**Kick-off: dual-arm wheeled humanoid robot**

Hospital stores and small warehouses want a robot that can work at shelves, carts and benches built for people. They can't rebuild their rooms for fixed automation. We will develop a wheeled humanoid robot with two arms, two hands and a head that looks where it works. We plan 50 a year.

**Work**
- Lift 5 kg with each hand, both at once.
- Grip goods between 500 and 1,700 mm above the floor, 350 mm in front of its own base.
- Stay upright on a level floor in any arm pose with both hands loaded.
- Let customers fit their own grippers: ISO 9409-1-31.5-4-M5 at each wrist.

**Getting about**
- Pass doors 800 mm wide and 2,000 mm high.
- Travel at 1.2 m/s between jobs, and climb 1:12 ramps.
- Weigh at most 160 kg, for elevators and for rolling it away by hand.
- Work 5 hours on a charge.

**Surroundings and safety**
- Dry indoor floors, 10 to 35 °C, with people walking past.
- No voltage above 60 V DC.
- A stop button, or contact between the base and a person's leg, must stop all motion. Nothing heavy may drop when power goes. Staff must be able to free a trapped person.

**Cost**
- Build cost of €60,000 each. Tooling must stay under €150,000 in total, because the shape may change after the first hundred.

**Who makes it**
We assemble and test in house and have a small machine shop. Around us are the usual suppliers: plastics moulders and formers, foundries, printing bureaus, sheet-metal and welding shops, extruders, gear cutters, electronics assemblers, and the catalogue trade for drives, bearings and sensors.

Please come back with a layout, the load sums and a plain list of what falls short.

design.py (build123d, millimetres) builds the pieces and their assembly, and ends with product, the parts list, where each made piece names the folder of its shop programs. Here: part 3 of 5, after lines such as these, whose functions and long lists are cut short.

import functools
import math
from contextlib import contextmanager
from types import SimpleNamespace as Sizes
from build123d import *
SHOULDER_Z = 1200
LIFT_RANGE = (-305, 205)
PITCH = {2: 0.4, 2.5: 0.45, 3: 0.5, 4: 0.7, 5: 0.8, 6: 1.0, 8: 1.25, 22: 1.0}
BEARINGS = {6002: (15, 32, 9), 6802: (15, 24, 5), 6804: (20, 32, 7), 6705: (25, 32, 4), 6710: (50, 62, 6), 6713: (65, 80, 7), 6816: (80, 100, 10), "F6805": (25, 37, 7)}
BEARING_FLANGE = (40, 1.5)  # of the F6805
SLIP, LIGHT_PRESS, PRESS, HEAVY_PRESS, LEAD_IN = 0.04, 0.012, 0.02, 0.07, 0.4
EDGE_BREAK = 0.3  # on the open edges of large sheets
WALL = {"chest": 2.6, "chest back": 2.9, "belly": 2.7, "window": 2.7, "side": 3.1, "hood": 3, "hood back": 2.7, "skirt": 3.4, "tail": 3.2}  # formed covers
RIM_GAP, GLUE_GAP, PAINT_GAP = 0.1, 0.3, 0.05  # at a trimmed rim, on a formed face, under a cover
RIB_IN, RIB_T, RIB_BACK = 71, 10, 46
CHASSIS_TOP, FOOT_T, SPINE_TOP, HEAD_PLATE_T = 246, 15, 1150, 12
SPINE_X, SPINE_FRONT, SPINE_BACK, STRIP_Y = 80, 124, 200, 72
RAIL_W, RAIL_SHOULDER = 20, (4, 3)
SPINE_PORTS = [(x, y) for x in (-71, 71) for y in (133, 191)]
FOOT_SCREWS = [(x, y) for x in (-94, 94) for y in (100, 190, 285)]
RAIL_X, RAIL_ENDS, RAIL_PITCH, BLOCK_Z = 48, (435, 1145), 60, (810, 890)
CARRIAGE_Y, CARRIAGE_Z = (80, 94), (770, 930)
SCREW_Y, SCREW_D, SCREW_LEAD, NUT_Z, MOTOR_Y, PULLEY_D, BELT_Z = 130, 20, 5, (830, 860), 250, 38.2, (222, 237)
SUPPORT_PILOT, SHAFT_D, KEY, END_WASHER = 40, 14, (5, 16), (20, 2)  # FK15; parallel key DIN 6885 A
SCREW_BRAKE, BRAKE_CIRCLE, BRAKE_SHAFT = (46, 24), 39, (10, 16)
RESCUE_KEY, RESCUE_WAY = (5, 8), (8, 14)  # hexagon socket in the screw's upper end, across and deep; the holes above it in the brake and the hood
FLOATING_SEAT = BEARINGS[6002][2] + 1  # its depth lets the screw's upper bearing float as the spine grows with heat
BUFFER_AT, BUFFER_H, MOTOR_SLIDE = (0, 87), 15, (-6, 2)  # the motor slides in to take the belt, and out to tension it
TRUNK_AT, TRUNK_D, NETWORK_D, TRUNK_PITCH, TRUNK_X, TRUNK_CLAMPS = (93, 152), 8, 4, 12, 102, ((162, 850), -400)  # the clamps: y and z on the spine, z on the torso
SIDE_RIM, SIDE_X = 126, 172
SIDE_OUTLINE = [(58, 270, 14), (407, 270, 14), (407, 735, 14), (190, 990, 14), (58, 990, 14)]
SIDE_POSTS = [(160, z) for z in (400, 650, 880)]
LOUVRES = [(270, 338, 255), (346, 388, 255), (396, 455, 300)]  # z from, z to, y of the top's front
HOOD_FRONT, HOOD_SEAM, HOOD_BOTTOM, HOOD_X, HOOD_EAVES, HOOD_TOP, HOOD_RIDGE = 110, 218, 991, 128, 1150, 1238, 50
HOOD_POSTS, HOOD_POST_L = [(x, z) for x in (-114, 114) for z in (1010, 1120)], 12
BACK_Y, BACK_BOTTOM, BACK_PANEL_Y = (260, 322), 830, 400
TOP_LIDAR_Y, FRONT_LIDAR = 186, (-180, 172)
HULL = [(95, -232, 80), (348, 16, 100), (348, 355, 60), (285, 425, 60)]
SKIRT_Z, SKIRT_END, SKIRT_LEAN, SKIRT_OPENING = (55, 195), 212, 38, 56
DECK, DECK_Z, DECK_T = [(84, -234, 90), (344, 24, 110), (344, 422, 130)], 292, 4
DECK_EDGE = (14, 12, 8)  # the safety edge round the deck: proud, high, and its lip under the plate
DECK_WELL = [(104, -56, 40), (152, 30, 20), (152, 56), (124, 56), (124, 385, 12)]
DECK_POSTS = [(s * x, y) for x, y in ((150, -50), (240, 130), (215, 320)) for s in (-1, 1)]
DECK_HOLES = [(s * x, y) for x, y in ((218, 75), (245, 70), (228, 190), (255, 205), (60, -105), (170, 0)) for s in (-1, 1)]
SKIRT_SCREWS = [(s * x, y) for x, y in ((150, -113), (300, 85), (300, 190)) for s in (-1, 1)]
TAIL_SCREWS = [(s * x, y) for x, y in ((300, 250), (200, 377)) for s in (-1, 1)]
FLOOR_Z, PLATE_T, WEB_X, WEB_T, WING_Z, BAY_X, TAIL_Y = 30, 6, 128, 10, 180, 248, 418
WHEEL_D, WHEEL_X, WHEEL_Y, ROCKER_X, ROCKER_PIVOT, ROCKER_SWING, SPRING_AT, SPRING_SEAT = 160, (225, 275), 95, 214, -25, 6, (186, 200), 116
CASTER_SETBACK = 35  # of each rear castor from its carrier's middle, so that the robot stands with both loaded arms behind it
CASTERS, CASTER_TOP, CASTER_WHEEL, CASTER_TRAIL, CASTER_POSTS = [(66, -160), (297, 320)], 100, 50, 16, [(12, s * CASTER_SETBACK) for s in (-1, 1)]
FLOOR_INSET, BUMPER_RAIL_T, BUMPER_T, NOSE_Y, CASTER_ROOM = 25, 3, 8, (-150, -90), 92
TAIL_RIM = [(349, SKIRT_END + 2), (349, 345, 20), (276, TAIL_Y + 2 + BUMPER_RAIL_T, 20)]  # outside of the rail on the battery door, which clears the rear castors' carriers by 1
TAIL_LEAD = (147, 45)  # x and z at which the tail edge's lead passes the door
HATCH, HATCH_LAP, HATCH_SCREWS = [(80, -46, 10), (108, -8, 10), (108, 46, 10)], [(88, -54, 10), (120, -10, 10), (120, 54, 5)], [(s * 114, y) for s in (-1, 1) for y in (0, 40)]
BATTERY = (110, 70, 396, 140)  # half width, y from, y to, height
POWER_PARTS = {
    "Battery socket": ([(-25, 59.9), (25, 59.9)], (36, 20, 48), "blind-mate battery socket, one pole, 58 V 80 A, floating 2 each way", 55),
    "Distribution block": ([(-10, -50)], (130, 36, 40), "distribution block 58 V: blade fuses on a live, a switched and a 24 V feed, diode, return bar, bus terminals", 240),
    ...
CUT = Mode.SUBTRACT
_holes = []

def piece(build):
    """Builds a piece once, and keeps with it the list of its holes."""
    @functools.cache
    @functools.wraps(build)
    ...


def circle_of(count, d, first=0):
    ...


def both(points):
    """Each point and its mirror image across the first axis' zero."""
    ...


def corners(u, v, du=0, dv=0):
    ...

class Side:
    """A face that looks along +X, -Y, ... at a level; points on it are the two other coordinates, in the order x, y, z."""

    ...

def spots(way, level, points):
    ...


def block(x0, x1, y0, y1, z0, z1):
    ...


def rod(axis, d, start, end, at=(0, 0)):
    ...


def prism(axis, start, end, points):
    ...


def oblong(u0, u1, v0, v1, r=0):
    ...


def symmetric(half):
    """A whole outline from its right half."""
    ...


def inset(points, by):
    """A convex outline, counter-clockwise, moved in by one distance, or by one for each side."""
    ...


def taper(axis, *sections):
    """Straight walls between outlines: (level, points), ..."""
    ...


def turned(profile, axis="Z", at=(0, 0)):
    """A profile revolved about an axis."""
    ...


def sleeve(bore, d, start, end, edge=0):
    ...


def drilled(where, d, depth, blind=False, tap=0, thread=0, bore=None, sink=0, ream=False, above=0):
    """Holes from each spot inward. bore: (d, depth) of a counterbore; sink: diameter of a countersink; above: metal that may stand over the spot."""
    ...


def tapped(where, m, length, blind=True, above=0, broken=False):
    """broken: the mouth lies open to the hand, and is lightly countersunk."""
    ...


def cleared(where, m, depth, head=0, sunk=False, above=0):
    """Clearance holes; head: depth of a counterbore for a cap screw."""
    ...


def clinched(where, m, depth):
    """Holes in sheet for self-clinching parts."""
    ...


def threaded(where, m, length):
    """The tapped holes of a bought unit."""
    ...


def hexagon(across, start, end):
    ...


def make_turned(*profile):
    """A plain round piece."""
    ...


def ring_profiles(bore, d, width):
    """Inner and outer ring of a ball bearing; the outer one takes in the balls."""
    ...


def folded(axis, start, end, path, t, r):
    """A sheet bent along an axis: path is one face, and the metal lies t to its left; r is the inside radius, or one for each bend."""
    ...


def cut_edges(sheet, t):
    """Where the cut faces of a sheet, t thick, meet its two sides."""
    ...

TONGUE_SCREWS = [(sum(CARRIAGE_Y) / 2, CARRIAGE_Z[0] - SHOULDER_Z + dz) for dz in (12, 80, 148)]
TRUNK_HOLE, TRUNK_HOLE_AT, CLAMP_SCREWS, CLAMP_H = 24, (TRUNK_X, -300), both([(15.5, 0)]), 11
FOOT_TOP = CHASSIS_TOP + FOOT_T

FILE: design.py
def spine_outline(stock=0):
    """Each rail lies on a milled land, against a milled shoulder."""
    inner, outer, (wide, high), face = RAIL_X - RAIL_W / 2, RAIL_X + RAIL_W / 2, RAIL_SHOULDER, SPINE_FRONT + 0.5
    land = [(inner - wide, face), (inner - wide, SPINE_FRONT - high), (inner + stock, SPINE_FRONT - high), (inner + stock, SPINE_FRONT - stock), (outer, SPINE_FRONT - stock), (outer, face)]
    return symmetric([(29, 160), (29, face), *land, (SPINE_X - 4, face), (SPINE_X - 4, 98), (SPINE_X, 98), (SPINE_X, SPINE_BACK)])


SPINE_CELL = [(32.5, 132), (62, 132), (62, 139), (65, 142), (76.5, 142), (76.5, 182), (65, 182), (62, 185), (62, 196.5), (32.5, 196.5)]
SPINE_CELLS = [SPINE_CELL, [(-x, y) for x, y in SPINE_CELL], [(-29, 163.5), (29, 163.5), (29, 196.5), (-29, 196.5)]]
RAIL_SCREWS = range(RAIL_ENDS[0] + 25, RAIL_ENDS[1], RAIL_PITCH)
CHANNEL_SCREWS = (340, 716, 1092)
BUFFER_POST_L = CARRIAGE_Z[0] + LIFT_RANGE[0] - BUFFER_H - FOOT_TOP
# each limit switch sees the head of the torso's outermost screw, 1.7 away, from about 5 before the buffer
SWITCH_Z = (TONGUE_SCREWS[0][1] + SHOULDER_Z + LIFT_RANGE[0] - 2, TONGUE_SCREWS[-1][1] + SHOULDER_Z + LIFT_RANGE[1] + 2)
SWITCH_Y, SWITCH_SCREWS, SWITCH_T, SPACER_T = (81, 121), (105, 115), 7, 6


@piece
def make_spine():
    with BuildPart() as spine:
        add(prism("Z", FOOT_TOP, SPINE_TOP, spine_outline()))
        add([prism("Z", FOOT_TOP, SPINE_TOP, cell) for cell in SPINE_CELLS], mode=CUT)
        tapped(spots("-Z", FOOT_TOP, SPINE_PORTS) + spots("+Z", SPINE_TOP, SPINE_PORTS), 8, 20)
        tapped(spots("-Y", SPINE_FRONT, both([(RAIL_X, z) for z in RAIL_SCREWS])), 5, 8, blind=False)
        tapped(spots("+Y", SPINE_BACK, both([(SPINE_PORTS[-1][0], z) for z in CHANNEL_SCREWS])), 5, 11)
        tapped(spots("-X", -SPINE_X, [(y, z) for z in SWITCH_Z for y in SWITCH_SCREWS]), 3, 4, blind=False)
        tapped(spots("+X", SPINE_X, [(TRUNK_CLAMPS[0][0] + u, TRUNK_CLAMPS[0][1]) for u, _ in CLAMP_SCREWS]), 3, 3.5, blind=False)
    return spine.part


def plate_front(x, back):
    """The outline of the column's end plates: their noses carry the front strip."""
    return symmetric([(38, STRIP_Y), (x, STRIP_Y + (x - 38) * 0.3, 4), (x, back, 6)])


STRIP_SCREWS = both([(25, CHASSIS_TOP + FOOT_T / 2), (25, SPINE_TOP + HEAD_PLATE_T / 2)])
SUPPORT_SCREWS = circle_of(4, 50, 45)
MOTOR_SCREWS = circle_of(4, 70, 45)  # servo flange 60, pilot 50
LIDAR_SCREWS = [(-18, 20), (18, 20)]
GUARD_SCREWS = both([(34, (SCREW_Y + MOTOR_Y) / 2)])
SLIDE_SCREWS, MOTOR_PLATE_Z = corners(42, 22, dv=MOTOR_Y), CHASSIS_TOP - PLATE_T
SLIDE_SLOTS = [oblong(x - 3.3, x + 3.3, y + MOTOR_SLIDE[0] - 3.3, y + MOTOR_SLIDE[1] + 3.3, 3) for x, y in SLIDE_SCREWS]


@piece
def make_column_foot():
    with BuildPart() as foot:
        add(prism("Z", CHASSIS_TOP, FOOT_TOP, plate_front(105, 300)))
        add([rod("Z", SUPPORT_PILOT, 0, 300, (0, SCREW_Y)), prism("Z", 0, 300, oblong(-32.5, 32.5, MOTOR_Y + MOTOR_SLIDE[0] - 32.5, MOTOR_Y + MOTOR_SLIDE[1] + 32.5, 7))], mode=CUT)
        add([prism("Z", 0, 300, shape) for shape in SLIDE_SLOTS + [oblong(s * 70 - 12, s * 70 + 12, 215, 275, 10) for s in (-1, 1)]], mode=CUT)
        add([prism("Z", 0, 300, oblong(x - 8, x + 8, y - 16, y + 16, 7)) for x, y in both([TRUNK_AT])], mode=CUT)
        cleared(spots("+Z", FOOT_TOP, FOOT_SCREWS), 6, FOOT_T)
        tapped(spots("-Z", CHASSIS_TOP, GUARD_SCREWS), 4, 9)
        cleared(spots("-Z", CHASSIS_TOP, SPINE_PORTS), 8, FOOT_T, head=8.5)
        cleared(spots("-Z", CHASSIS_TOP, [BUFFER_AT]), 5, FOOT_T, head=6)
        tapped(spots("+Z", FOOT_TOP, [(x, SCREW_Y + y) for x, y in SUPPORT_SCREWS]), 5, FOOT_T, blind=False)
        tapped(spots("-Y", STRIP_Y, STRIP_SCREWS[:2]), 4, 9)
    return foot.part


@piece
def make_motor_plate():
    """Slides under the column's foot, and so tensions the belt."""
    with BuildPart() as plate:
        add(prism("Z", MOTOR_PLATE_Z, CHASSIS_TOP, oblong(-51, 51, MOTOR_Y - 34, MOTOR_Y + 34, 6)))
        add(rod("Z", 50.3, 0, 300, (0, MOTOR_Y)), mode=CUT)
        tapped(spots("+Z", CHASSIS_TOP, [(x, MOTOR_Y + y) for x, y in MOTOR_SCREWS]), 5, PLATE_T, blind=False)
        tapped(spots("+Z", CHASSIS_TOP, SLIDE_SCREWS), 6, PLATE_T, blind=False)
    return plate.part


HEAD_TOP = SPINE_TOP + HEAD_PLATE_T
BRAKE_SCREWS = circle_of(3, BRAKE_CIRCLE, 90)
HOOD_BACK_SCREWS = both([(45, SPINE_TOP + HEAD_PLATE_T / 2), (45, BACK_BOTTOM + 20)])


@piece
def make_column_head():
    back = BACK_Y[0] - WALL["hood back"]
    with BuildPart() as head:
        add(prism("Z", SPINE_TOP, HEAD_TOP, plate_front(SPINE_X, back)))
        add([rod("Z", 27, 0, 1200, (0, SCREW_Y)), rod("Z", 32, HEAD_TOP - FLOATING_SEAT, 1200, (0, SCREW_Y)), prism("Z", 0, 1200, oblong(-62, 62, 220, 240, 9))], mode=CUT)
        cleared(spots("+Z", HEAD_TOP, SPINE_PORTS), 8, HEAD_PLATE_T)
        cleared(spots("+Z", HEAD_TOP, [(x, TOP_LIDAR_Y + y) for x, y in LIDAR_SCREWS]), 4, HEAD_PLATE_T)
        tapped(spots("+Z", HEAD_TOP, [BUFFER_AT]), 5, HEAD_PLATE_T, blind=False)
        tapped(spots("+Z", HEAD_TOP, [(x, SCREW_Y + y) for x, y in BRAKE_SCREWS]), 3, HEAD_PLATE_T, blind=False)
        tapped(spots("-Y", STRIP_Y, STRIP_SCREWS[2:]), 4, 9)
        tapped(spots("+Y", back, HOOD_BACK_SCREWS[:2]), 4, 9)
    return head.part


def rail_section(play=0):
    """A size 20 profile rail; y from its foot."""
    return symmetric([(10 + play, 0), (10 + play, -5), (8 + play, -7), (8 + play, -11), (10 + play, -13), (10 + play, -17.5 - play)])


@piece
def make_rail():
    with BuildPart() as rail:
        add(prism("Z", *RAIL_ENDS, rail_section()))
        cleared(spots("-Y", -17.5, [(0, z) for z in RAIL_SCREWS]), 5, 17.5, head=8.5)
    return rail.part


BLOCK_SCREWS = corners(16, 18)


@piece
def make_rail_block():
    with BuildPart() as runner:
        add([block(-22, 22, -30, -4.6, -26, 26), block(-21.5, 21.5, -29, -4.6, -38.5, 38.5)])
        add(prism("Z", -40, 40, rail_section(0.05)), mode=CUT)
        threaded(spots("-Y", -30, BLOCK_SCREWS), 5, 8)
    return runner.part


CARRIAGE_SCREWS = [(s * RAIL_X + u, z + v) for s in (-1, 1) for z in BLOCK_Z for u, v in BLOCK_SCREWS]
BRACKET_SCREWS = corners(14, 7, dv=sum(NUT_Z) / 2)
NUT_SCREWS = [(x, SCREW_Y + y) for x, y in circle_of(2, 47, 90)] + [(x, SCREW_Y + y) for x, y in circle_of(2, 47, 45)] + [(x, SCREW_Y + y) for x, y in circle_of(2, 47, 135)]


@piece
def make_carriage():
    with BuildPart() as carriage:
        add(prism("Y", *CARRIAGE_Y, oblong(-RIB_IN, RIB_IN, *CARRIAGE_Z, 3)))
        add([prism("Y", *CARRIAGE_Y, oblong(-20, 20, z - 18, z + 18, 9)) for z in (802, 896)], mode=CUT)
        cleared(spots("-Y", CARRIAGE_Y[0], CARRIAGE_SCREWS + BRACKET_SCREWS), 5, CARRIAGE_Y[1] - CARRIAGE_Y[0], head=5)
        for way, x in (("-X", -RIB_IN), ("+X", RIB_IN)):
            tapped(spots(way, x, [(y, z + SHOULDER_Z) for y, z in TONGUE_SCREWS]), 6, 12)
    return carriage.part


@piece
def make_nut_bracket():
    with BuildPart() as bracket:
        add(prism("Z", *NUT_Z, oblong(-24, 24, CARRIAGE_Y[1], SCREW_Y + 28.5, 2)))
        add(rod("Z", 36.2, *NUT_Z, (0, SCREW_Y)), mode=CUT)
        tapped(spots("-Z", NUT_Z[0], NUT_SCREWS[2:]), 5, 12)
        tapped(spots("-Y", CARRIAGE_Y[1], BRACKET_SCREWS), 5, 9)
    return bracket.part


@piece
def make_ball_nut():
    with BuildPart() as nut:
        add(rod("Z", 58, NUT_Z[0] - 10, NUT_Z[0], (0, SCREW_Y)) & block(-22, 22, 0, 200, 0, 1200))
        add(rod("Z", 36, NUT_Z[0], NUT_Z[1] + 6, (0, SCREW_Y)))
        add(rod("Z", SCREW_D + 0.1, 0, 1200, (0, SCREW_Y)), mode=CUT)
        cleared(spots("-Z", NUT_Z[0] - 10, NUT_SCREWS[2:]), 5, 10)
    return nut.part


SUPPORT_TOP, JOURNAL, MOTOR_SHAFT_END = FOOT_TOP + 17, 15 + LIGHT_PRESS, CHASSIS_TOP - 30
PULLEY_TOP, BRAKE_FLAT = BELT_Z[1] + 2, BRAKE_SHAFT[0] / 2 - 1
SHAFT_END = [(0, MOTOR_SHAFT_END), (SHAFT_D - PRESS, MOTOR_SHAFT_END, LEAD_IN), (SHAFT_D - PRESS, PULLEY_TOP)]
SCREW_PROFILE = [*SHAFT_END, (JOURNAL, PULLEY_TOP), (JOURNAL, SUPPORT_TOP), (SCREW_D, SUPPORT_TOP), (SCREW_D, HEAD_TOP - 9), (JOURNAL, HEAD_TOP - 9), (JOURNAL, HEAD_TOP, LEAD_IN),
                 (BRAKE_SHAFT[0] - PRESS, HEAD_TOP), (BRAKE_SHAFT[0] - PRESS, HEAD_TOP + BRAKE_SHAFT[1], LEAD_IN), (0, HEAD_TOP + BRAKE_SHAFT[1])]
MOTOR_SHAFT_PROFILE = [*SHAFT_END, (17, PULLEY_TOP), (17, CHASSIS_TOP - 3.1), (SHAFT_D, CHASSIS_TOP - 3.1), (SHAFT_D, CHASSIS_TOP + 59.9), (0, CHASSIS_TOP + 59.9)]
SUPPORT_RING = [(15, CHASSIS_TOP - 1), (26, CHASSIS_TOP - 1), (26, CHASSIS_TOP + 2), (22, CHASSIS_TOP + 2), (22, SUPPORT_TOP - 3), (26, SUPPORT_TOP - 3), (26, SUPPORT_TOP), (15, SUPPORT_TOP)]


@piece
def make_screw_support():
    """A flanged unit with two angular-contact bearings."""
    with BuildPart() as unit:
        add([prism("Z", FOOT_TOP, SUPPORT_TOP - 3.05, oblong(-26, 26, -26, 26, 6)), rod("Z", SUPPORT_PILOT - SLIP, CHASSIS_TOP + 2.05, FOOT_TOP)])
        add(rod("Z", 22.1, 0, 400), mode=CUT)
        cleared(spots("+Z", SUPPORT_TOP - 3.05, SUPPORT_SCREWS), 5, 14, head=5.95)
    return unit.part


@piece
def make_lift_motor():
    with BuildPart() as motor:
        add([prism("Z", CHASSIS_TOP, CHASSIS_TOP + 150, oblong(-30, 30, -30, 30, 4)), rod("Z", 50 - SLIP, CHASSIS_TOP - 3, CHASSIS_TOP)])
        add([prism("Z", CHASSIS_TOP + 8, CHASSIS_TOP + 150, oblong(x - 7, x + 7, y - 7, y + 7, 4)) for x, y in corners(26.5, 26.5)] + [rod("Z", 14.1, CHASSIS_TOP - 3, CHASSIS_TOP + 60)], mode=CUT)
        add(block(-12, 12, 30, 42, CHASSIS_TOP + 100, CHASSIS_TOP + 130))
        cleared(spots("+Z", CHASSIS_TOP + 8, MOTOR_SCREWS), 5, 8)
    return motor.part


PULLEY_END = MOTOR_SHAFT_END - 0.5  # the end washer draws the pulley against the shaft's shoulder
PULLEY_PROFILE = [(SHAFT_D, PULLEY_END), (26, PULLEY_END), (26, BELT_Z[0] - 2), (PULLEY_D + 6, BELT_Z[0] - 2), (PULLEY_D + 6, BELT_Z[0] - 0.5), (PULLEY_D, BELT_Z[0] - 0.5), (PULLEY_D, BELT_Z[1] + 0.5),
                  (PULLEY_D + 6, BELT_Z[1] + 0.5), (PULLEY_D + 6, PULLEY_TOP), (SHAFT_D, PULLEY_TOP)]
KEY_FLOOR = SHAFT_D / 2 - 3


def key_body():
    w, length = KEY
    return prism("X", KEY_FLOOR, KEY_FLOOR + w, oblong(-w / 2, w / 2, PULLEY_TOP - 2 - length, PULLEY_TOP - 2, w / 2 - 0.1))


@piece
def make_key():
    with BuildPart() as key:
        add(key_body())
    return key.part


@piece
def make_pulley():
    with BuildPart() as pulley:
        add(turned(PULLEY_PROFILE))
        add(block(0, KEY_FLOOR + KEY[0] + 0.3, -KEY[0] / 2 - 0.01, KEY[0] / 2 + 0.01, PULLEY_END, PULLEY_TOP), mode=CUT)
    return pulley.part


@piece
def make_pulley_shaft(*profile):
    """A shaft with a keyway and a tapped end for its pulley; the ball screw's upper end has a flat for its brake and a socket for the rescue ratchet."""
    with BuildPart() as shaft:
        add(turned(list(profile)))
        add([key_body(), block(BRAKE_FLAT, 10, -10, 10, HEAD_TOP, HEAD_TOP + 20)], mode=CUT)
        add(hexagon(RESCUE_KEY[0], HEAD_TOP + BRAKE_SHAFT[1] - RESCUE_KEY[1], HEAD_TOP + BRAKE_SHAFT[1]), mode=CUT)
        threaded(spots("-Z", MOTOR_SHAFT_END, [(0, 0)]), 5, 12.5)
    return shaft.part


@piece
def make_screw_brake():
    """Holds the ball screw itself, so that the torso stays up without the belt."""
    d, high = SCREW_BRAKE
    with BuildPart() as brake:
        add(turned([(33, 0), (d, 0), (d, high, 1), (RESCUE_WAY[0], high), (RESCUE_WAY[0], BRAKE_SHAFT[1] + 1), (20.1, BRAKE_SHAFT[1] + 1), (20.1, 0.6), (33, 0.6)]))
        cleared(spots("+Z", high, BRAKE_SCREWS), 3, high, head=high - 5)
    return brake.part


@piece
def make_screw_brake_hub():
    with BuildPart() as hub:
        add(rod("Z", 20, 0.7, BRAKE_SHAFT[1] + 0.9))
        add(rod("Z", BRAKE_SHAFT[0], 0, 20) & block(-10, BRAKE_FLAT + 0.02, -10, 10, 0, 20), mode=CUT)
    return hub.part


@piece
def make_belt_guard():
    middle, floor = (SCREW_Y + MOTOR_Y) / 2, MOTOR_SHAFT_END - 8
    with BuildPart() as guard:
        for w, mode in ((0, Mode.ADD), (2, CUT)):
            with BuildSketch(Plane.XY.offset(floor + w)):
                with Locations((0, middle)):
                    SlotCenterToCenter(MOTOR_Y - SCREW_Y + 2 * MOTOR_SLIDE[1], PULLEY_D + 13 - 2 * w, rotation=90)
            extrude(amount=CHASSIS_TOP - floor - w, mode=mode)
        add(block(-40, 40, MOTOR_Y + MOTOR_SLIDE[0] - 35, 300, MOTOR_PLATE_Z - 0.5, CHASSIS_TOP), mode=CUT)
        add([prism("Z", CHASSIS_TOP - 4, CHASSIS_TOP, oblong(*sorted((s * 24.5, s * 41)), middle - 8, middle + 8, 3)) for s in (-1, 1)])
        cleared(spots("-Z", CHASSIS_TOP - 4, GUARD_SCREWS), 4, 4)
    return guard.part


@piece
def make_belt():
    with BuildPart() as belt:
        with BuildSketch(Plane.XY.offset(BELT_Z[0])):
            SlotCenterToCenter(MOTOR_Y - SCREW_Y, PULLEY_D + 4, rotation=90)
            SlotCenterToCenter(MOTOR_Y - SCREW_Y, PULLEY_D, rotation=90, mode=CUT)
        extrude(amount=BELT_Z[1] - BELT_Z[0])
    return belt.part


@piece
def make_limit_switch():
    with BuildPart() as switch:
        add(block(-SWITCH_T, 0, *SWITCH_Y, -6, 6))
        cleared(spots("-X", -SWITCH_T, [(y, 0) for y in SWITCH_SCREWS]), 3, SWITCH_T)
    return switch.part


@piece
def make_switch_spacer():
    with BuildPart() as spacer:
        add(prism("X", -SPACER_T, 0, oblong(SWITCH_SCREWS[0] - 6, SWITCH_Y[1], -6, 6, 2)))
        cleared(spots("-X", -SPACER_T, [(y, 0) for y in SWITCH_SCREWS]), 3, SPACER_T)
    return spacer.part


@piece
def make_lidar():
    with BuildPart() as lidar:
        add(turned([(0, 0), (62, 0, 1), (62, 40, 3), (44, 40), (44, 76), (0, 76)]))
        with Locations((0, 0, 76)):
            Sphere(20)
        threaded(spots("-Z", 0, LIDAR_SCREWS), 4, 8)
    return lidar.part


# ================================================================ tower covers
STRIP = ("Z", CHASSIS_TOP + 1, HEAD_TOP, [(-68, STRIP_Y + 4), (-42, STRIP_Y - 2), (42, STRIP_Y - 2), (68, STRIP_Y + 4)], 2, 3)


@piece
def make_front_strip():
    with BuildPart() as strip:
        add(folded(*STRIP))
        chamfer(cut_edges(strip, STRIP[4]), EDGE_BREAK)
        cleared(spots("-Y", STRIP_Y - 2, STRIP_SCREWS), 4, 2)
    return strip.part


CHANNEL_X, CHANNEL_FRONT, CHANNEL_Z = SIDE_RIM - 2, HOOD_FRONT + WALL["hood"] + HOOD_POST_L, (DECK_Z + 1, 1139)
SIDE_POST_L = SIDE_X - WALL["side"] - CHANNEL_X
CHANNEL = ("Z", *CHANNEL_Z, [(105, CHANNEL_FRONT), (CHANNEL_X, CHANNEL_FRONT), (CHANNEL_X, SPINE_BACK + 2), (60, SPINE_BACK + 2)], 2, 2)


def sided(part, side):
    """The piece for +x, or its mirror image."""
    if side > 0:
        return part
    flip = lambda v: Vector(-v.X, v.Y, v.Z)
    _holes[:] = [Sizes(**{**vars(h), "at": flip(h.at), "out": flip(h.out)}) for h in _holes]
    return mirror(part, Plane.YZ)


@piece
def make_channel(side):
    with BuildPart() as channel:
        add(folded(*CHANNEL))
        cleared(spots("+Y", SPINE_BACK + 2, [(SPINE_PORTS[-1][0], z) for z in CHANNEL_SCREWS]), 5, 2)
        cleared(spots("+X", CHANNEL_X, SIDE_POSTS), 3, 2)
        cleared(spots("-Y", CHANNEL_FRONT, HOOD_POSTS[2:]), 3, 2)
        drilled(spots("+Y", SPINE_BACK + 2, [(x - 1, z) for x, z in HOOD_POSTS[2:]]), 10, 2)  # for the driver
    return sided(channel.part, side)


def side_body(w):
    lean = [0, 3, 8, 45, 5]  # how far the bottom, back, slope, top and front come in
    depth = SIDE_X - SIDE_RIM
    level = lambda x: (x, [(y, z, 14 - w) for y, z, _ in inset(SIDE_OUTLINE, [s * (x - SIDE_RIM) / depth + w * math.hypot(1, s / depth) for s in lean])])
    body = taper("X", level(SIDE_RIM - 12), level(SIDE_X - w))
    body = body.fillet(9 - w, body.edges().group_by(Axis.X)[-1])
    for low, high, front in LOUVRES:
        panel = [(255, low), (392, low), (392, high), (front, high)]
        body = body.cut(taper("X", (SIDE_X - w - 3.5, inset(panel, 3.5 - 0.5 * w)), (SIDE_X - w + 0.5, inset(panel, -0.5 - 0.5 * w))))
    return body


@piece
def make_tower_side(side):
    with BuildPart() as cover:
        add(side_body(0) & block(SIDE_RIM + RIM_GAP, 200, 0, 500, DECK_Z + 0.5, 1100))
        add(side_body(WALL["side"]), mode=CUT)
    return sided(cover.part, side)


LINER_T = 3


@piece
def make_side_liner():
    """Closes the inside of a side cover in front of its channel."""
    with BuildPart() as liner:
        add(block(0, LINER_T, SIDE_OUTLINE[0][0], CHANNEL_FRONT - 1, DECK_Z + 0.5, SIDE_OUTLINE[-1][1] - 14))
    return liner.part


FOOT_Y, FOOT_L = 146, 146


@piece
def make_tower_foot():
    """The flare at the bottom of a side cover; x outward from the cover, z up from the deck."""
    sweep = lambda w: prism("Y", w - FOOT_L / 2, FOOT_L / 2 - w, [(w, 0), (36 - w, 0), (36 - w, 8 - w, 2), (8 - w, 17 - w, 14), (2, 46 - 9 * w), (w * 0.7, 46 - 9 * w)][:6 - bool(w)])
    with BuildPart() as foot:
        add(sweep(0) & prism("Z", 0, 60, oblong(-30, 36, -FOOT_L / 2, FOOT_L / 2, 14)))
        add(prism("Y", 12 - FOOT_L / 2, FOOT_L / 2 - 12, [(3, 0), (31, 0), (31, 5), (3, 14)]), mode=CUT)
    return foot.part


def hood_outline(x, by):
    return [(u, v, 12 - min(by, 4)) for u, v, _ in inset(symmetric([(x, 780, 12), (x, HOOD_EAVES + HOOD_X - x, 12), (HOOD_RIDGE, HOOD_TOP, 12)]), by)]


def hood_body(w):
    body = taper("Y", (HOOD_FRONT + w, hood_outline(HOOD_X - 1, w * 0.955)), (HOOD_SEAM + 15, hood_outline(HOOD_X - 1, w - 0.045 * (HOOD_SEAM + 15 - HOOD_FRONT))))
    return body.fillet(7 - w, body.edges().group_by(Axis.Y)[0])


HOOD_OPENING = symmetric([(107, 900), (107, 1150, 10), (64, 1199, 10)])


@piece
def make_hood():
    with BuildPart() as hood:
        add(hood_body(0) & block(-200, 200, 0, HOOD_SEAM, HOOD_BOTTOM, 1300))
        add([hood_body(WALL["hood"]), prism("Y", 0, HOOD_FRONT + 10, HOOD_OPENING), rod("Z", 47, 1200, 1300, (0, TOP_LIDAR_Y)), rod("Z", RESCUE_WAY[1], 1200, 1300, (0, SCREW_Y))], mode=CUT)
    return hood.part


def hood_back_body(w):
    x = SIDE_RIM - 0.5
    body = taper("Y", (HOOD_SEAM - 15, hood_outline(x, w - 0.5)), (BACK_Y[1] + 10, hood_outline(x, w + 6.5)))
    body = body & prism("X", -200, 200, [(150, 770), (BACK_Y[1] - w, 770), (BACK_Y[1] - w, 880 - 0.12 * w, 60 - w), (BACK_Y[0] - w, 1130 - 0.12 * w, 60 + w), (BACK_Y[0] - w, 1300), (150, 1300)])
    rim = [e for f in body.faces() if f.normal_at().Y > 0.9 for e in f.edges()]
    return body.fillet(7 - w, [e for e in rim if rim.count(e) == 1])


@piece
def make_hood_back():
    with BuildPart() as back:
        add(hood_back_body(0) & block(-200, 200, HOOD_SEAM + 0.5, 400, BACK_BOTTOM, 1300))
        add(hood_back_body(WALL["hood back"]), mode=CUT)
        cleared(spots("+Y", BACK_Y[0], HOOD_BACK_SCREWS[:2]) + spots("+Y", BACK_Y[1], HOOD_BACK_SCREWS[2:]), 4, 4, sunk=True, above=0.4)
    return back.part


@piece
def make_column_cap():
    rows = lambda w: [(z, inset(symmetric([(x - 28, y), (x, y + 9), (x, HOOD_FRONT + 6)]), w)) for z, x, y in ((HEAD_TOP, 60, STRIP_Y - 2), (HEAD_TOP + 20, 60, STRIP_Y - 2), (HEAD_TOP + 35 - w, 50, STRIP_Y + 14))]
    with BuildPart() as cap:
        add(taper("Z", *rows(0)))
        add(taper("Z", *rows(3)), mode=CUT)
        add(block(-20, 20, 0, STRIP_Y - 1, HEAD_TOP, 1300), mode=CUT)
        add(rod("Z", SCREW_BRAKE[0] + 2, HEAD_TOP, HEAD_TOP + SCREW_BRAKE[1] + 1, (0, SCREW_Y)), mode=CUT)  # clears the screw's brake
    return cap.part


BACK_KINK, BACK_LAP = (BACK_PANEL_Y, 730), BACK_Y[1] - WALL["hood back"] - PAINT_GAP
BACK_PANEL = ("X", -117, 117, [(BACK_PANEL_Y + 20, DECK_Z + 2), (BACK_PANEL_Y, DECK_Z + 2), BACK_KINK, (BACK_LAP, 824), (BACK_LAP, BACK_BOTTOM + 32)], 2, 2)
BACK_PANEL_SCREWS = both([(80, BACK_PANEL_Y + 13)])
BUTTONS = {"Stop button": (0, 690), "Reset button": (-35, 640), "Brake release": (35, 640), "Main switch": (-60, 420), "Charging socket": (60, 420)}


@piece
def make_back_panel():
    with BuildPart() as panel:
        add(folded(*BACK_PANEL))
        add([rod("Y", 22.4, 390, 410, at) for at in BUTTONS.values()] + [prism("Y", 390, 410, oblong(-70, 70, z - 2.5, z + 2.5, 2)) for z in range(500, 620, 20)], mode=CUT)
        add([block(s * 108, s * 120, BACK_LAP - 3, BACK_LAP + 1, BACK_BOTTOM - 1, 900) for s in (-1, 1)], mode=CUT)
        chamfer(cut_edges(panel, BACK_PANEL[4]), EDGE_BREAK)
        cleared(spots("+Z", DECK_Z + 2, BACK_PANEL_SCREWS), 4, 2)
        clinched(spots("+Y", BACK_LAP, HOOD_BACK_SCREWS[2:]), 4, 2)
    return panel.part


@piece
def make_panel_nut():
    with BuildPart() as nut:
        add(hexagon(27, 0, 5))
        threaded(spots("+Z", 5, [(0, 0)]), 22, 5)
    return nut.part


def button_profile(head, high):
    """A part for a 22 mm panel hole; z rises from the panel's face."""
    return [(0, -40), (22, -40), (22, 0), (30, 0), (30, 5), (20, 5), (20, high - 12), (head, high - 12), (head, high, 4), (0, high)]


# ================================================================ base
FLOOR_TOP, WHEEL_Z, CHASSIS_UNDER = FLOOR_Z + PLATE_T, WHEEL_D / 2, CHASSIS_TOP - PLATE_T


def hull(by):
    return inset(symmetric(HULL), by)


def hull_body(w, top, edge=0):
    low, knee = SKIRT_Z
    lean = (SKIRT_LEAN - 6) / (top - knee)
    plan = lambda by: [(x, y, p[2] - w - 0.5 * (by - w)) for (x, y, _), p in zip(hull(by), symmetric(HULL))]
    knee_in = knee - w * (math.hypot(1, lean) - 1) / (lean - 0.045)
    body = taper("Z", (low - 15, plan(w - 1)), (knee_in, plan(6 + w)), (top - w, plan(SKIRT_LEAN + w * (math.hypot(1, lean) - lean))))
    return body.fillet(edge, body.edges().group_by(Axis.Z)[-1]) if edge else body


SKIRT_TOP, TAIL_TOP = (CHASSIS_TOP + PAINT_GAP + WALL[cover] for cover in ("skirt", "tail"))
LIDAR_NOTCH = symmetric([(36, FRONT_LIDAR[0] - 30, 12), (70, FRONT_LIDAR[0] + 40)])

@piece
def make_skirt():
    with BuildPart() as skirt:
        add(hull_body(0, SKIRT_TOP, 1.5) & block(-400, 400, -300, SKIRT_END, SKIRT_Z[0], 300))
        add([hull_body(WALL["skirt"], SKIRT_TOP), prism("Z", 215, 300, hull(SKIRT_OPENING)), prism("Z", 215, 300, LIDAR_NOTCH)], mode=CUT)
        cleared(spots("+Z", SKIRT_TOP, SKIRT_SCREWS), 4, 4)
    return skirt.part


@piece
def make_tail_cover():
    with BuildPart() as cover:
        add(hull_body(0, TAIL_TOP, 4.5) & block(-400, 400, SKIRT_END + 1, 500, WING_Z, 300))
        add([hull_body(WALL["tail"], TAIL_TOP), prism("Z", 215, 300, hull(SKIRT_OPENING))], mode=CUT)
        cleared(spots("+Z", TAIL_TOP, TAIL_SCREWS), 4, 4)
    return cover.part


@piece
def make_deck():
    with BuildPart() as deck:
        add(prism("Z", DECK_Z - DECK_T, DECK_Z, symmetric(DECK)))
        add(prism("Z", 0, DECK_Z, symmetric(DECK_WELL)), mode=CUT)
        chamfer(cut_edges(deck, DECK_T), EDGE_BREAK)
        cleared(spots("+Z", DECK_Z, DECK_POSTS), 4, DECK_T, sunk=True)
        tapped(spots("+Z", DECK_Z, DECK_HOLES), 6, DECK_T, blind=False, broken=True)
        tapped(spots("+Z", DECK_Z, BACK_PANEL_SCREWS), 4, DECK_T, blind=False)
    return deck.part


@piece
def make_deck_edge():
    """The safety edge at shin height, which stands out furthest but at the tail's corners."""
    (proud, high, lip), rim = DECK_EDGE, symmetric(DECK)
    with BuildPart() as edge:
        add(prism("Z", DECK_Z - high, DECK_Z, inset(rim, -proud)))
        chamfer(edge.edges().group_by(Axis.Z)[0], high / 2)
        add([prism("Z", DECK_Z - DECK_T, DECK_Z, rim), prism("Z", DECK_Z - high, DECK_Z, inset(rim, lip))], mode=CUT)
    return edge.part


def along_hull(by, count):
    """The first corners of the hull on +x, from the nose back, and their radii."""
    points = hull(by)[:count]
    return [p[:2] for p in points], [p[2] for p in points]


def plinth_fold():
    """The black band under the deck, open at the nose for the lidar."""
    (nose, *rest), radii = along_hull(SKIRT_OPENING + 2, 4)
    start = (nose[0] + (rest[0][0] - nose[0]) * 0.06, nose[1] + (rest[0][1] - nose[1]) * 0.06)
    half = [start, *rest]
    return "Z", CHASSIS_TOP, DECK_Z - DECK_T - 0.5, symmetric(half), 2, [40, 24, 24, 24, 24, 40]


def rim_fold(by, t):
    half, radii = along_hull(by, 2)
    half += [(half[1][0], SKIRT_END)]
    return "Z", FLOOR_Z - 8, SKIRT_Z[0] - 1, symmetric(half)[3:] + half, t, [r - t for r in radii[::-1] + radii]


def bumper_fold():
    """The lower safety edge lies behind the skirt, where a foot would get under it."""
    return rim_fold(FLOOR_INSET - BUMPER_RAIL_T - BUMPER_T, BUMPER_T)


def bumper_rail_fold():
    """Backs the lower safety edge over its whole height."""
    return rim_fold(FLOOR_INSET - BUMPER_RAIL_T, BUMPER_RAIL_T)


def tail_fold(by, t):
    """Round the tail, outside the rear castors; by: how far its outside lies beyond the rail's."""
    rim = inset(symmetric(TAIL_RIM), -by)
    return "Z", FLOOR_Z - 8, SKIRT_Z[0] - 1, [p[:2] for p in rim], t, [p[2] - t for p in rim[1:-1]]


def tail_edge_fold():
    """The tail's safety edge also reaches past the front ends of its rail."""
    return tail_fold(BUMPER_T, BUMPER_T)


BUMPER_LEAD_Z = 45


@piece
def make_bumper_rail():
    with BuildPart() as rail:
        add(folded(*bumper_rail_fold()))
        add(rod("Y", 6, -300, 0, (0, BUMPER_LEAD_Z)), mode=CUT)
        chamfer(cut_edges(rail, BUMPER_RAIL_T), EDGE_BREAK)
    return rail.part


@piece
def make_tail_rail():
    """Backs the tail's safety edge, and comes off with the battery door."""
    with BuildPart() as rail:
        add(folded(*tail_fold(0, BUMPER_RAIL_T)))
        add(rod("Y", 6, TAIL_Y, TAIL_Y + 9, TAIL_LEAD), mode=CUT)
        chamfer(cut_edges(rail, BUMPER_RAIL_T), EDGE_BREAK)
    return rail.part


@piece
def make_band(fold):
    with BuildPart() as band:
        add(folded(*fold()))
    return band.part


# ---------------------------------------------------------------- welded chassis and what it carries
POWER_FOOT = 5


def power_feet(name):
    return both([(POWER_PARTS[name][1][0] / 2 - 5, 0)])


def power_screws(name):
    return [(x + u, y + v) for x, y in POWER_PARTS[name][0] for u, v in power_feet(name)]


BATTERY_SCREWS = both([(70, BATTERY[2] + 9)])
DOOR_SCREWS = both([(WEB_X + WEB_T / 2, z) for z in (60, 160)])
WEB_SCREWS = both([(WEB_X + WEB_T / 2, y) for y in (-15, 94, 211, 335)])
STOOL_SCREWS = both([(18, FRONT_LIDAR[0] - 7)])
NOSE_SCREWS, NOSE_TOP, CASTER_SCREWS = both([(WEB_X + WEB_T / 2, y) for y in (NOSE_Y[0] + 10, NOSE_Y[1] - 10)]), CASTER_TOP + PLATE_T, corners(19, 19)
REAR_POSTS = [(CASTERS[1][0] + u, CASTERS[1][1] + v) for u, v in CASTER_POSTS]


@piece
def make_floor():
    (nose, flank), r = hull(FLOOR_INSET)[:2], CASTER_ROOM / 2
    with BuildPart() as floor:
        add(prism("Z", FLOOR_Z, FLOOR_TOP, symmetric([nose, flank, (flank[0], SKIRT_END, 3), (BAY_X - 1, SKIRT_END, 3), (BAY_X - 1, TAIL_Y, 6)])))
        add([prism("Z", 0, 50, oblong(s * 211 - 72, s * 211 + 72, 16, 174, 8)) for s in (-1, 1)], mode=CUT)
        add([prism("Z", 0, 50, oblong(x - r, x + r, -300, y + r, r - 1)) for x, y in both(CASTERS[:1])], mode=CUT)
        add([prism("Z", 0, 50, oblong(-90, 90, y, y + 125, 20)) for y in (95, 245)], mode=CUT)
        chamfer(cut_edges(floor, PLATE_T), EDGE_BREAK)
        under = Side("-Z", FLOOR_Z)
        tapped(under.spots([p for name in POWER_PARTS for p in power_screws(name)]), 4, PLATE_T, blind=False, broken=True)
        cleared(under.spots(both([SPRING_AT])), 6, PLATE_T)
        tapped(under.spots(BATTERY_SCREWS), 6, PLATE_T, blind=False, broken=True)
    return floor.part


@piece
def make_web():
    with BuildPart() as web:
        add(prism("X", 0, WEB_T, [(NOSE_Y[0], FLOOR_TOP), (TAIL_Y, FLOOR_TOP), (TAIL_Y, WING_Z - 4), (404, WING_Z + PLATE_T + 4), (370, CHASSIS_UNDER), (-36, CHASSIS_UNDER), (-36, CASTER_TOP, 30), (NOSE_Y[0], CASTER_TOP)]))
        add([prism("X", 0, WEB_T, oblong(a, b, 56, top, 20)) for a, b, top in ((-14, 84, 212), (104, 201, 212), (221, 392, 164))], mode=CUT)
        tapped(spots("+Y", TAIL_Y, [(WEB_T / 2, z) for _, z in DOOR_SCREWS[::2]]), 4, 9)
        add(prism("X", 0, WEB_T, oblong(-128, -40, 52, 78, 12)), mode=CUT)
        tapped(spots("+Z", CHASSIS_UNDER, [(WEB_T / 2, y) for _, y in WEB_SCREWS[::2]]) + spots("+Z", CASTER_TOP, [(WEB_T / 2, y) for _, y in NOSE_SCREWS[::2]]), 6, 12)
    return web.part


@piece
def make_nose_plate():
    """Bridges the webs, and holds the front castors as far forward as they can swivel."""
    x = WEB_X + WEB_T
    with BuildPart() as plate:
        add(prism("Z", CASTER_TOP, NOSE_TOP, hull(FLOOR_INSET)) & prism("Z", CASTER_TOP, NOSE_TOP, oblong(-x - 5, x + 5, -300, NOSE_Y[1], 6)))
        top = Side("+Z", NOSE_TOP)
        cleared(top.spots(NOSE_SCREWS), 6, PLATE_T)
        cleared(top.spots([(u + du, v + dv) for u, v in both(CASTERS[:1]) for du, dv in CASTER_SCREWS]), 5, PLATE_T)
        cleared(top.spots(STOOL_SCREWS), 4, PLATE_T)
    return plate.part


@piece
def make_battery_guide():
    """Leads the battery onto its sockets, for +x; z about its middle, so that it turns over for the other side."""
    x, front, back = BATTERY[0] + 0.5, BATTERY[1] + 6, TAIL_Y - 6
    with BuildPart() as guide:
        add(prism("Z", -PLATE_T / 2, PLATE_T / 2, [(x, front), (WEB_X, front), (WEB_X, back), (x + 11, back), (x, back - 50, 40)]))
    return guide.part


@piece
def make_top_plate():
    with BuildPart() as plate:
        add(prism("Z", CHASSIS_UNDER, CHASSIS_TOP, [(x, y, r + 20) for x, y, r in hull(SKIRT_LEAN + 3)]))
        add([prism("Z", 0, 300, oblong(-40, 40, -260, FRONT_LIDAR[0] + 36, 20)), prism("Z", 0, 300, oblong(-45, 45, 100, 280, 20)), prism("Z", 0, 300, oblong(-100, 100, 312, 350, 15))], mode=CUT)
        add([prism("Z", 0, 300, [(s * x, y, 15) for x, y in shape]) for s in (-1, 1) for shape in (((150, -10), (185, -10), (268, 62), (268, 105), (150, 105)), ((150, 230), (268, 230), (268, 295), (150, 295)))], mode=CUT)
        add([rod("Z", 36, 0, 300, at) for at in both([TRUNK_AT])] + [prism("Z", 0, 300, shape) for shape in (symmetric(HATCH), oblong(-56, 56, MOTOR_Y - 45, MOTOR_Y + 41, 8))], mode=CUT)
        top = Side("+Z", CHASSIS_TOP)
        cleared(top.spots(WEB_SCREWS + both([SPRING_AT])), 6, PLATE_T)
        tapped(top.spots(FOOT_SCREWS), 6, PLATE_T, blind=False)
        tapped(top.spots(SKIRT_SCREWS + TAIL_SCREWS + HATCH_SCREWS), 4, PLATE_T, blind=False)
    return plate.part


@piece
def make_hatch():
    """Lifts out through the deck's well, and lays fuses and contactors open."""
    with BuildPart() as hatch:
        add(prism("Z", CHASSIS_TOP, CHASSIS_TOP + 2, symmetric(HATCH_LAP)))
        cleared(spots("+Z", CHASSIS_TOP + 2, HATCH_SCREWS), 4, 2)
    return hatch.part


@piece
def make_wing():
    """The roof of a rear caster's bay, for +x; z about its middle, so that it turns over for the other side."""
    with BuildPart() as wing:
        add(prism("Z", -PLATE_T / 2, PLATE_T / 2, [(WEB_X + WEB_T, 228), (334, 228, 6), (334, 348, 20), (282, 404, 20), (WEB_X + WEB_T, 404)]))
        drilled(spots("+Z", PLATE_T / 2, [p for name in ("Wheel driver", "Lift driver") for p in power_screws(name) if p[0] > 0]), 10, PLATE_T)  # for the driver
        cleared(spots("+Z", PLATE_T / 2, REAR_POSTS), 8, PLATE_T)
    return wing.part


STOOL = ("X", -28, 28, [(FRONT_LIDAR[0] + 28, FRONT_LIDAR[1]), (FRONT_LIDAR[0] - 22, FRONT_LIDAR[1]), (FRONT_LIDAR[0] - 22, NOSE_TOP), (FRONT_LIDAR[0] + 3, NOSE_TOP)], 3, 3)


@piece
def make_lidar_stool():
    with BuildPart() as stool:
        add(folded(*STOOL))
        cleared(spots("+Z", FRONT_LIDAR[1], [(x, FRONT_LIDAR[0] + y) for x, y in LIDAR_SCREWS]), 4, 3)
        clinched(spots("-Z", NOSE_TOP, STOOL_SCREWS), 4, 3)
    return stool.part


DOOR = ("Z", FLOOR_Z - 4, WING_Z - 1, [(BAY_X + 2, SKIRT_END + 2), (BAY_X + 2, TAIL_Y + 2), (-BAY_X - 2, TAIL_Y + 2), (-BAY_X - 2, SKIRT_END + 2)], 2, 3)


@piece
def make_battery_door():
    with BuildPart() as door:
        add(folded(*DOOR))
        add([prism("Y", TAIL_Y - 1, TAIL_Y + 3, oblong(s * 192 - 30, s * 192 + 30, z - 2.5, z + 2.5, 2)) for s in (-1, 1) for z in range(70, 150, 15)], mode=CUT)
        chamfer(cut_edges(door, DOOR[4]), EDGE_BREAK)
        cleared(spots("+Y", TAIL_Y + 2, DOOR_SCREWS), 4, 2)
        add(rod("Y", 6, TAIL_Y - 1, TAIL_Y + 3, TAIL_LEAD), mode=CUT)
    return door.part


@piece
def make_battery():
    x, y0, y1, h = BATTERY
    with BuildPart() as battery:
        add([prism("Z", FLOOR_TOP, FLOOR_TOP + h, oblong(-x, x, y0, y1, 8)), block(-85, 85, y1, y1 + 18, FLOOR_TOP, FLOOR_TOP + 4)])
        add(block(-45, 45, y1, y1 + 18, 120, 134).cut(block(-37, 37, y1, y1 + 12, 120, 134)))
        cleared(spots("+Z", FLOOR_TOP + 4, BATTERY_SCREWS), 6, 4)
    return battery.part


@piece
def make_power_part(name):
    w, length, h = POWER_PARTS[name][1]
    with BuildPart() as unit:
        add([prism("Z", 0, h - 8, oblong(-w / 2, w / 2, -length / 2, length / 2, 3)), block(4 - w / 2, w / 2 - 4, -length / 4, length / 4, h - 8, h)])
        add([block(x - 5, x + 5, -5, 5, POWER_FOOT, h) for x, _ in power_feet(name)], mode=CUT)
        cleared(spots("+Z", POWER_FOOT, power_feet(name)), 4, POWER_FOOT)
    return unit.part


PIVOT_D, PIVOT_HUB, LUGS = 12, (197, 237), (190, 238)
ROCKER = ("Y", ROCKER_PIVOT - 18, SPRING_AT[1] + 22, [(ROCKER_X + PLATE_T, 28), (ROCKER_X + PLATE_T, SPRING_SEAT + 20), (SPRING_AT[0] - 22, SPRING_SEAT + 20)], PLATE_T, 8)
DRIVE_SCREWS = [(WHEEL_Y + u, WHEEL_Z + v) for u, v in circle_of(4, 84, 45)]
SPRING_Z = SPRING_SEAT + 20
GUIDE_D, GUIDE_SLOT, STOP_TUBE = 12, 14, (25, 13)


@piece
def make_rocker(side):
    y0, y1, tab = ROCKER[1], ROCKER[2], SPRING_AT[1] - 22
    arm = [(y0, WHEEL_Z - 18, 14), (50, 40, 30), (140, 40, 30), (y1, 90, 10), (y1, 150), (tab, 150), (tab, 116, 5), (50, 122, 30), (y0, WHEEL_Z + 18, 14)]
    with BuildPart() as rocker:
        add(folded(*ROCKER) & prism("X", 100, 300, arm))
        add([rod("X", 60.4, 100, 300, (WHEEL_Y, WHEEL_Z)), rod("X", 22.2, 100, 300, (ROCKER_PIVOT, WHEEL_Z))], mode=CUT)
        add(prism("Z", 120, 200, oblong(SPRING_AT[0] - GUIDE_SLOT / 2, SPRING_AT[0] + GUIDE_SLOT / 2, SPRING_AT[1] - 12, SPRING_AT[1] + 14, 6)), mode=CUT)
        cleared(spots("+X", ROCKER_X + PLATE_T, DRIVE_SCREWS), 6, PLATE_T)
    return sided(rocker.part, side)


@piece
def make_lug(hole):
    with BuildPart() as lug:
        add(prism("X", 0, PLATE_T, [(-22, FLOOR_TOP), (22, FLOOR_TOP), (14, WHEEL_Z + 16, 12), (-14, WHEEL_Z + 16, 12)]))
        add(rod("X", hole, 0, PLATE_T, (0, WHEEL_Z)), mode=CUT)
    return lug.part


PIVOT_END, LUG_HOLES = LUGS[1] + PLATE_T + 0.5, {"Inner lug": 8.3, "Outer lug": PIVOT_D + 0.3}  # the nut draws the pin's shoulder against the inner lug only
ROCKER_PIN = [(0, LUGS[0] - 12), (8, LUGS[0] - 12, 0.8), (8, LUGS[0] + PLATE_T), (PIVOT_D - SLIP, LUGS[0] + PLATE_T, LEAD_IN), (PIVOT_D - SLIP, PIVOT_END), (18, PIVOT_END), (18, PIVOT_END + 4, 0.5), (0, PIVOT_END + 4)]
ROCKER_HUB = sleeve(PIVOT_D + 2, 22, *PIVOT_HUB, LEAD_IN)


@piece
def make_rocker_pin():
    with BuildPart() as pin:
        add(turned(ROCKER_PIN))
    return pin.part


@piece
def make_rocker_hub():
    with BuildPart() as hub:
        add(turned(ROCKER_HUB))
    return hub.part


def tab_level(z, swing):
    """Where a face of the rocker's tab meets the far rim of a stop; as it droops, the rim lies across the slot."""
    rim = math.sqrt(STOP_TUBE[0] ** 2 - GUIDE_SLOT ** 2 * (swing < 0)) / 2
    return WHEEL_Z + (z - WHEEL_Z) / math.cos(math.radians(swing)) + (SPRING_AT[1] - ROCKER_PIVOT + rim) * math.tan(math.radians(swing))


ROCKER_STOPS = {"Droop stop": round(tab_level(SPRING_Z - PLATE_T, -ROCKER_SWING) - FLOOR_TOP, 1), "Bump stop": round(CHASSIS_UNDER - tab_level(SPRING_Z, ROCKER_SWING), 1)}


@piece
def make_rocker_stop(name):
    """Stands round the spring's guide, and ends the rocker's swing."""
    with BuildPart() as stop:
        add(turned(sleeve(*reversed(STOP_TUBE), 0, ROCKER_STOPS[name])))
    return stop.part


# 1.8 N/mm and 56 of preload press each wheel down with 240 N, and with 175 N at the foot of a 1:12 ramp. Braking unloads the trailing rockers, so that at a
# friction of 0.7 the wheels skid at 1.5 m/s2: just before the rear castors would lift with the torso up and both arms out with their load.
SPRING_D, SPRING_WIRE, SPRING_COILS, SPRING_FREE = 40, 3, 9, 160


@piece
def make_spring():
    with BuildPart() as spring:
        add(turned(sleeve(SPRING_D - 2 * SPRING_WIRE, SPRING_D, 0, CHASSIS_UNDER - SPRING_Z)))
    return spring.part


@piece
def make_lock_nut():
    with BuildPart() as nut:
        add([hexagon(13, 0, 6.8), turned([(0, 6.8), (12.2, 6.8), (10.4, 9.2), (0, 9.2)])])
        add(rod("Z", 8, 0, 9.2), mode=CUT)
    return nut.part


@piece
def make_wheel_drive():
    """Along its axis; z is the distance from the robot's middle."""
    with BuildPart() as drive:
        add(turned([(0, 141), (84, 141, 3), (84, 156), (100, 156), (100, ROCKER_X), (60, ROCKER_X), (60, ROCKER_X + 26), (30.1, ROCKER_X + 26), (30.1, ROCKER_X - 10), (0, ROCKER_X - 10)]))
        threaded(spots("+Z", ROCKER_X, circle_of(4, 84, 45)), 6, 12)
    return drive.part


WHEEL_FACE = ROCKER_X + 38


@piece
def make_wheel_hub():
    with BuildPart() as hub:
        add(turned([(0, ROCKER_X - 9.95), (30, ROCKER_X - 9.95), (30, ROCKER_X + 26.05), (58, ROCKER_X + 26.05), (58, WHEEL_FACE), (20, WHEEL_FACE), (20, WHEEL_FACE + 5, 0.5), (0, WHEEL_FACE + 5)]))
        threaded(spots("+Z", WHEEL_FACE, circle_of(4, 44)), 6, 11.9)
    return hub.part


@piece
def make_wheel():
    a, b = WHEEL_X
    with BuildPart() as wheel:
        add(turned([(20.1, WHEEL_FACE), (116, WHEEL_FACE), (116, a), (WHEEL_D, a, 4), (WHEEL_D, b, 4), (116, b), (116, WHEEL_FACE + 8), (20.1, WHEEL_FACE + 8)]))
        cleared(spots("+Z", WHEEL_FACE + 8, circle_of(4, 44)), 6, 8)
    return wheel.part


CARRIER_TOP, CARRIER_FLANGE, CARRIER_EAR = CASTER_TOP + 4, 54, (26, 2 * CASTER_SETBACK + 14)  # half the flange's length; the outer corner of an ear
CARRIER = ("Y", -CARRIER_EAR[1], CARRIER_EAR[1], [(48, 40), (48, CARRIER_TOP), (-36, CARRIER_TOP)], 4, 4)


@piece
def make_caster_carrier():
    """It has an ear and the castor's holes at each end, and so serves both sides; the front post takes the middle hole."""
    (ear, end), inner = CARRIER_EAR, CARRIER[3][-1][0]
    plan = [(x, y, r) for y, x, r in symmetric([(end, inner, 10), (end, ear, 10), (CARRIER_FLANGE, ear, 4), (CARRIER_FLANGE, 60, 0)])]
    both_ends = lambda holes: sorted({(x, y + s * CASTER_SETBACK) for x, y in holes for s in (-1, 1)})
    with BuildPart() as carrier:
        add(folded(*CARRIER) & prism("Z", 0, CARRIER_TOP, plan))
        cleared(spots("+Z", CARRIER_TOP, both_ends(CASTER_SCREWS)), 5, 4)
        cleared(spots("+Z", CARRIER_TOP, both_ends(CASTER_POSTS)), 8, 4)
    return carrier.part


@piece
def make_caster_plate():
    with BuildPart() as plate:
        add([prism("Z", CASTER_TOP - 7, CASTER_TOP, oblong(-26, 26, -26, 26, 5)), rod("Z", 40, 66, CASTER_TOP - 7)])
        add(rod("Z", 16.1, 0, 88), mode=CUT)
        threaded(spots("+Z", CASTER_TOP, CASTER_SCREWS), 5, 7)
    return plate.part


@piece
def make_caster_fork():
    r = CASTER_WHEEL / 2
    with BuildPart() as fork:
        add([rod("Z", 16, 60, 87.9), rod("Z", 44, 56, 65.95), prism("X", -15, 15, [(-16, 58), (CASTER_TRAIL - 8, r - 7, 5), (CASTER_TRAIL + 9, r - 7, 5), (16, 58)])])
        add(block(-11.1, 11.1, -40, 60, 0, 56), mode=CUT)
        add(rod("X", 8, -15, 15, (CASTER_TRAIL, r)))
    return fork.part


# diameter, length, thread, tapped ends
PILLARS = {"Buffer post": (20, BUFFER_POST_L, 5, 2), "Deck post": (16, DECK_Z - DECK_T - CHASSIS_TOP, 4, 1), "Spring guide": (GUIDE_D, CHASSIS_UNDER - FLOOR_TOP, 6, 2),
           "Rear caster post": (24, WING_Z - CARRIER_TOP, 8, 2)}


@piece
def make_pillar(name):
    d, length, m, ends = PILLARS[name]
    with BuildPart() as pillar:
        add(turned([(0, 0), (d, 0, 0.5), (d, length, 0.5), (0, length)]))
        tapped(spots("+Z", length, [(0, 0)]) + spots("-Z", 0, [(0, 0)])[:ends - 1], m, 2.5 * m)
    return pillar.part


# ================================================================ parts list
ALU, CAST_ALU, SHEET_ALU, STEEL, C45, ABS, RESIN = "aluminium 6061-T6", "aluminium A356", "aluminium 5052-H32", "mild steel S235", "steel C45", "ABS", "resin"
GEAR_STEEL, RUBBER = "alloy steel 42CrMo4", "rubber NBR"
SILVER, GREY, DARK, BLACK = "#b6b9bf paint", "#62666d paint", "#303237 paint", "#141518 paint"
PIECES, SHAPES, PLACES = {}, {}, {}


def made(name, shape, material, finish=None, **more):
    SHAPES[name], PIECES[name] = shape, {"folder": name.lower().replace(" ", "_"), "material": material, "finish": finish or material, **more}


def bought(name, shape, label, grams=None, finish="steel", material="steel", stud=None):
    """stud: size and length of a male thread below z = 0."""
    ends = [(False, h.tap, h.at, h.at - h.out * h.thread) for h in shape.holes if h.tap] + ([(True, stud[0], (0, 0, 0), (0, 0, -stud[1]))] if stud else [])
    threads = [{"male": male, "d": m, "pitch": PITCH[m], "from": numbers(a), "to": numbers(b)} for male, m, a, b in ends]
    SHAPES[name], PIECES[name] = shape, {"bought": label, "finish": finish, "material": material, **({"grams": grams} if grams else {}), **({"threads": threads} if threads else {})}


def standard(name, shape, label):
    SHAPES[name], PIECES[name] = shape, {"bought": label}


def numbers(vector):
    return [round(v, 4) + 0.0 for v in vector]


def list_bearings():
    for number, size in BEARINGS.items():
        for ring, profile in zip(("inner", "outer"), ring_profiles(*size)):
            if number in (6002, 6802, 6804):
                standard(f"Bearing {number} {ring} ring", make_turned(*profile), f"BEARING {number}")
            else:
                if number == "F6805" and ring == "outer":
                    (d, t), (_, outside, width) = BEARING_FLANGE, size
                    profile[2:3] = [(outside, width - t), (d, width - t), (d, width)]
                shape = make_turned(*profile)
                bought(f"Bearing {number} {ring} ring", shape, "thin ball bearing {} 2RS, {} x {} x {}".format(number, *size), round(0.0055 * shape.volume))
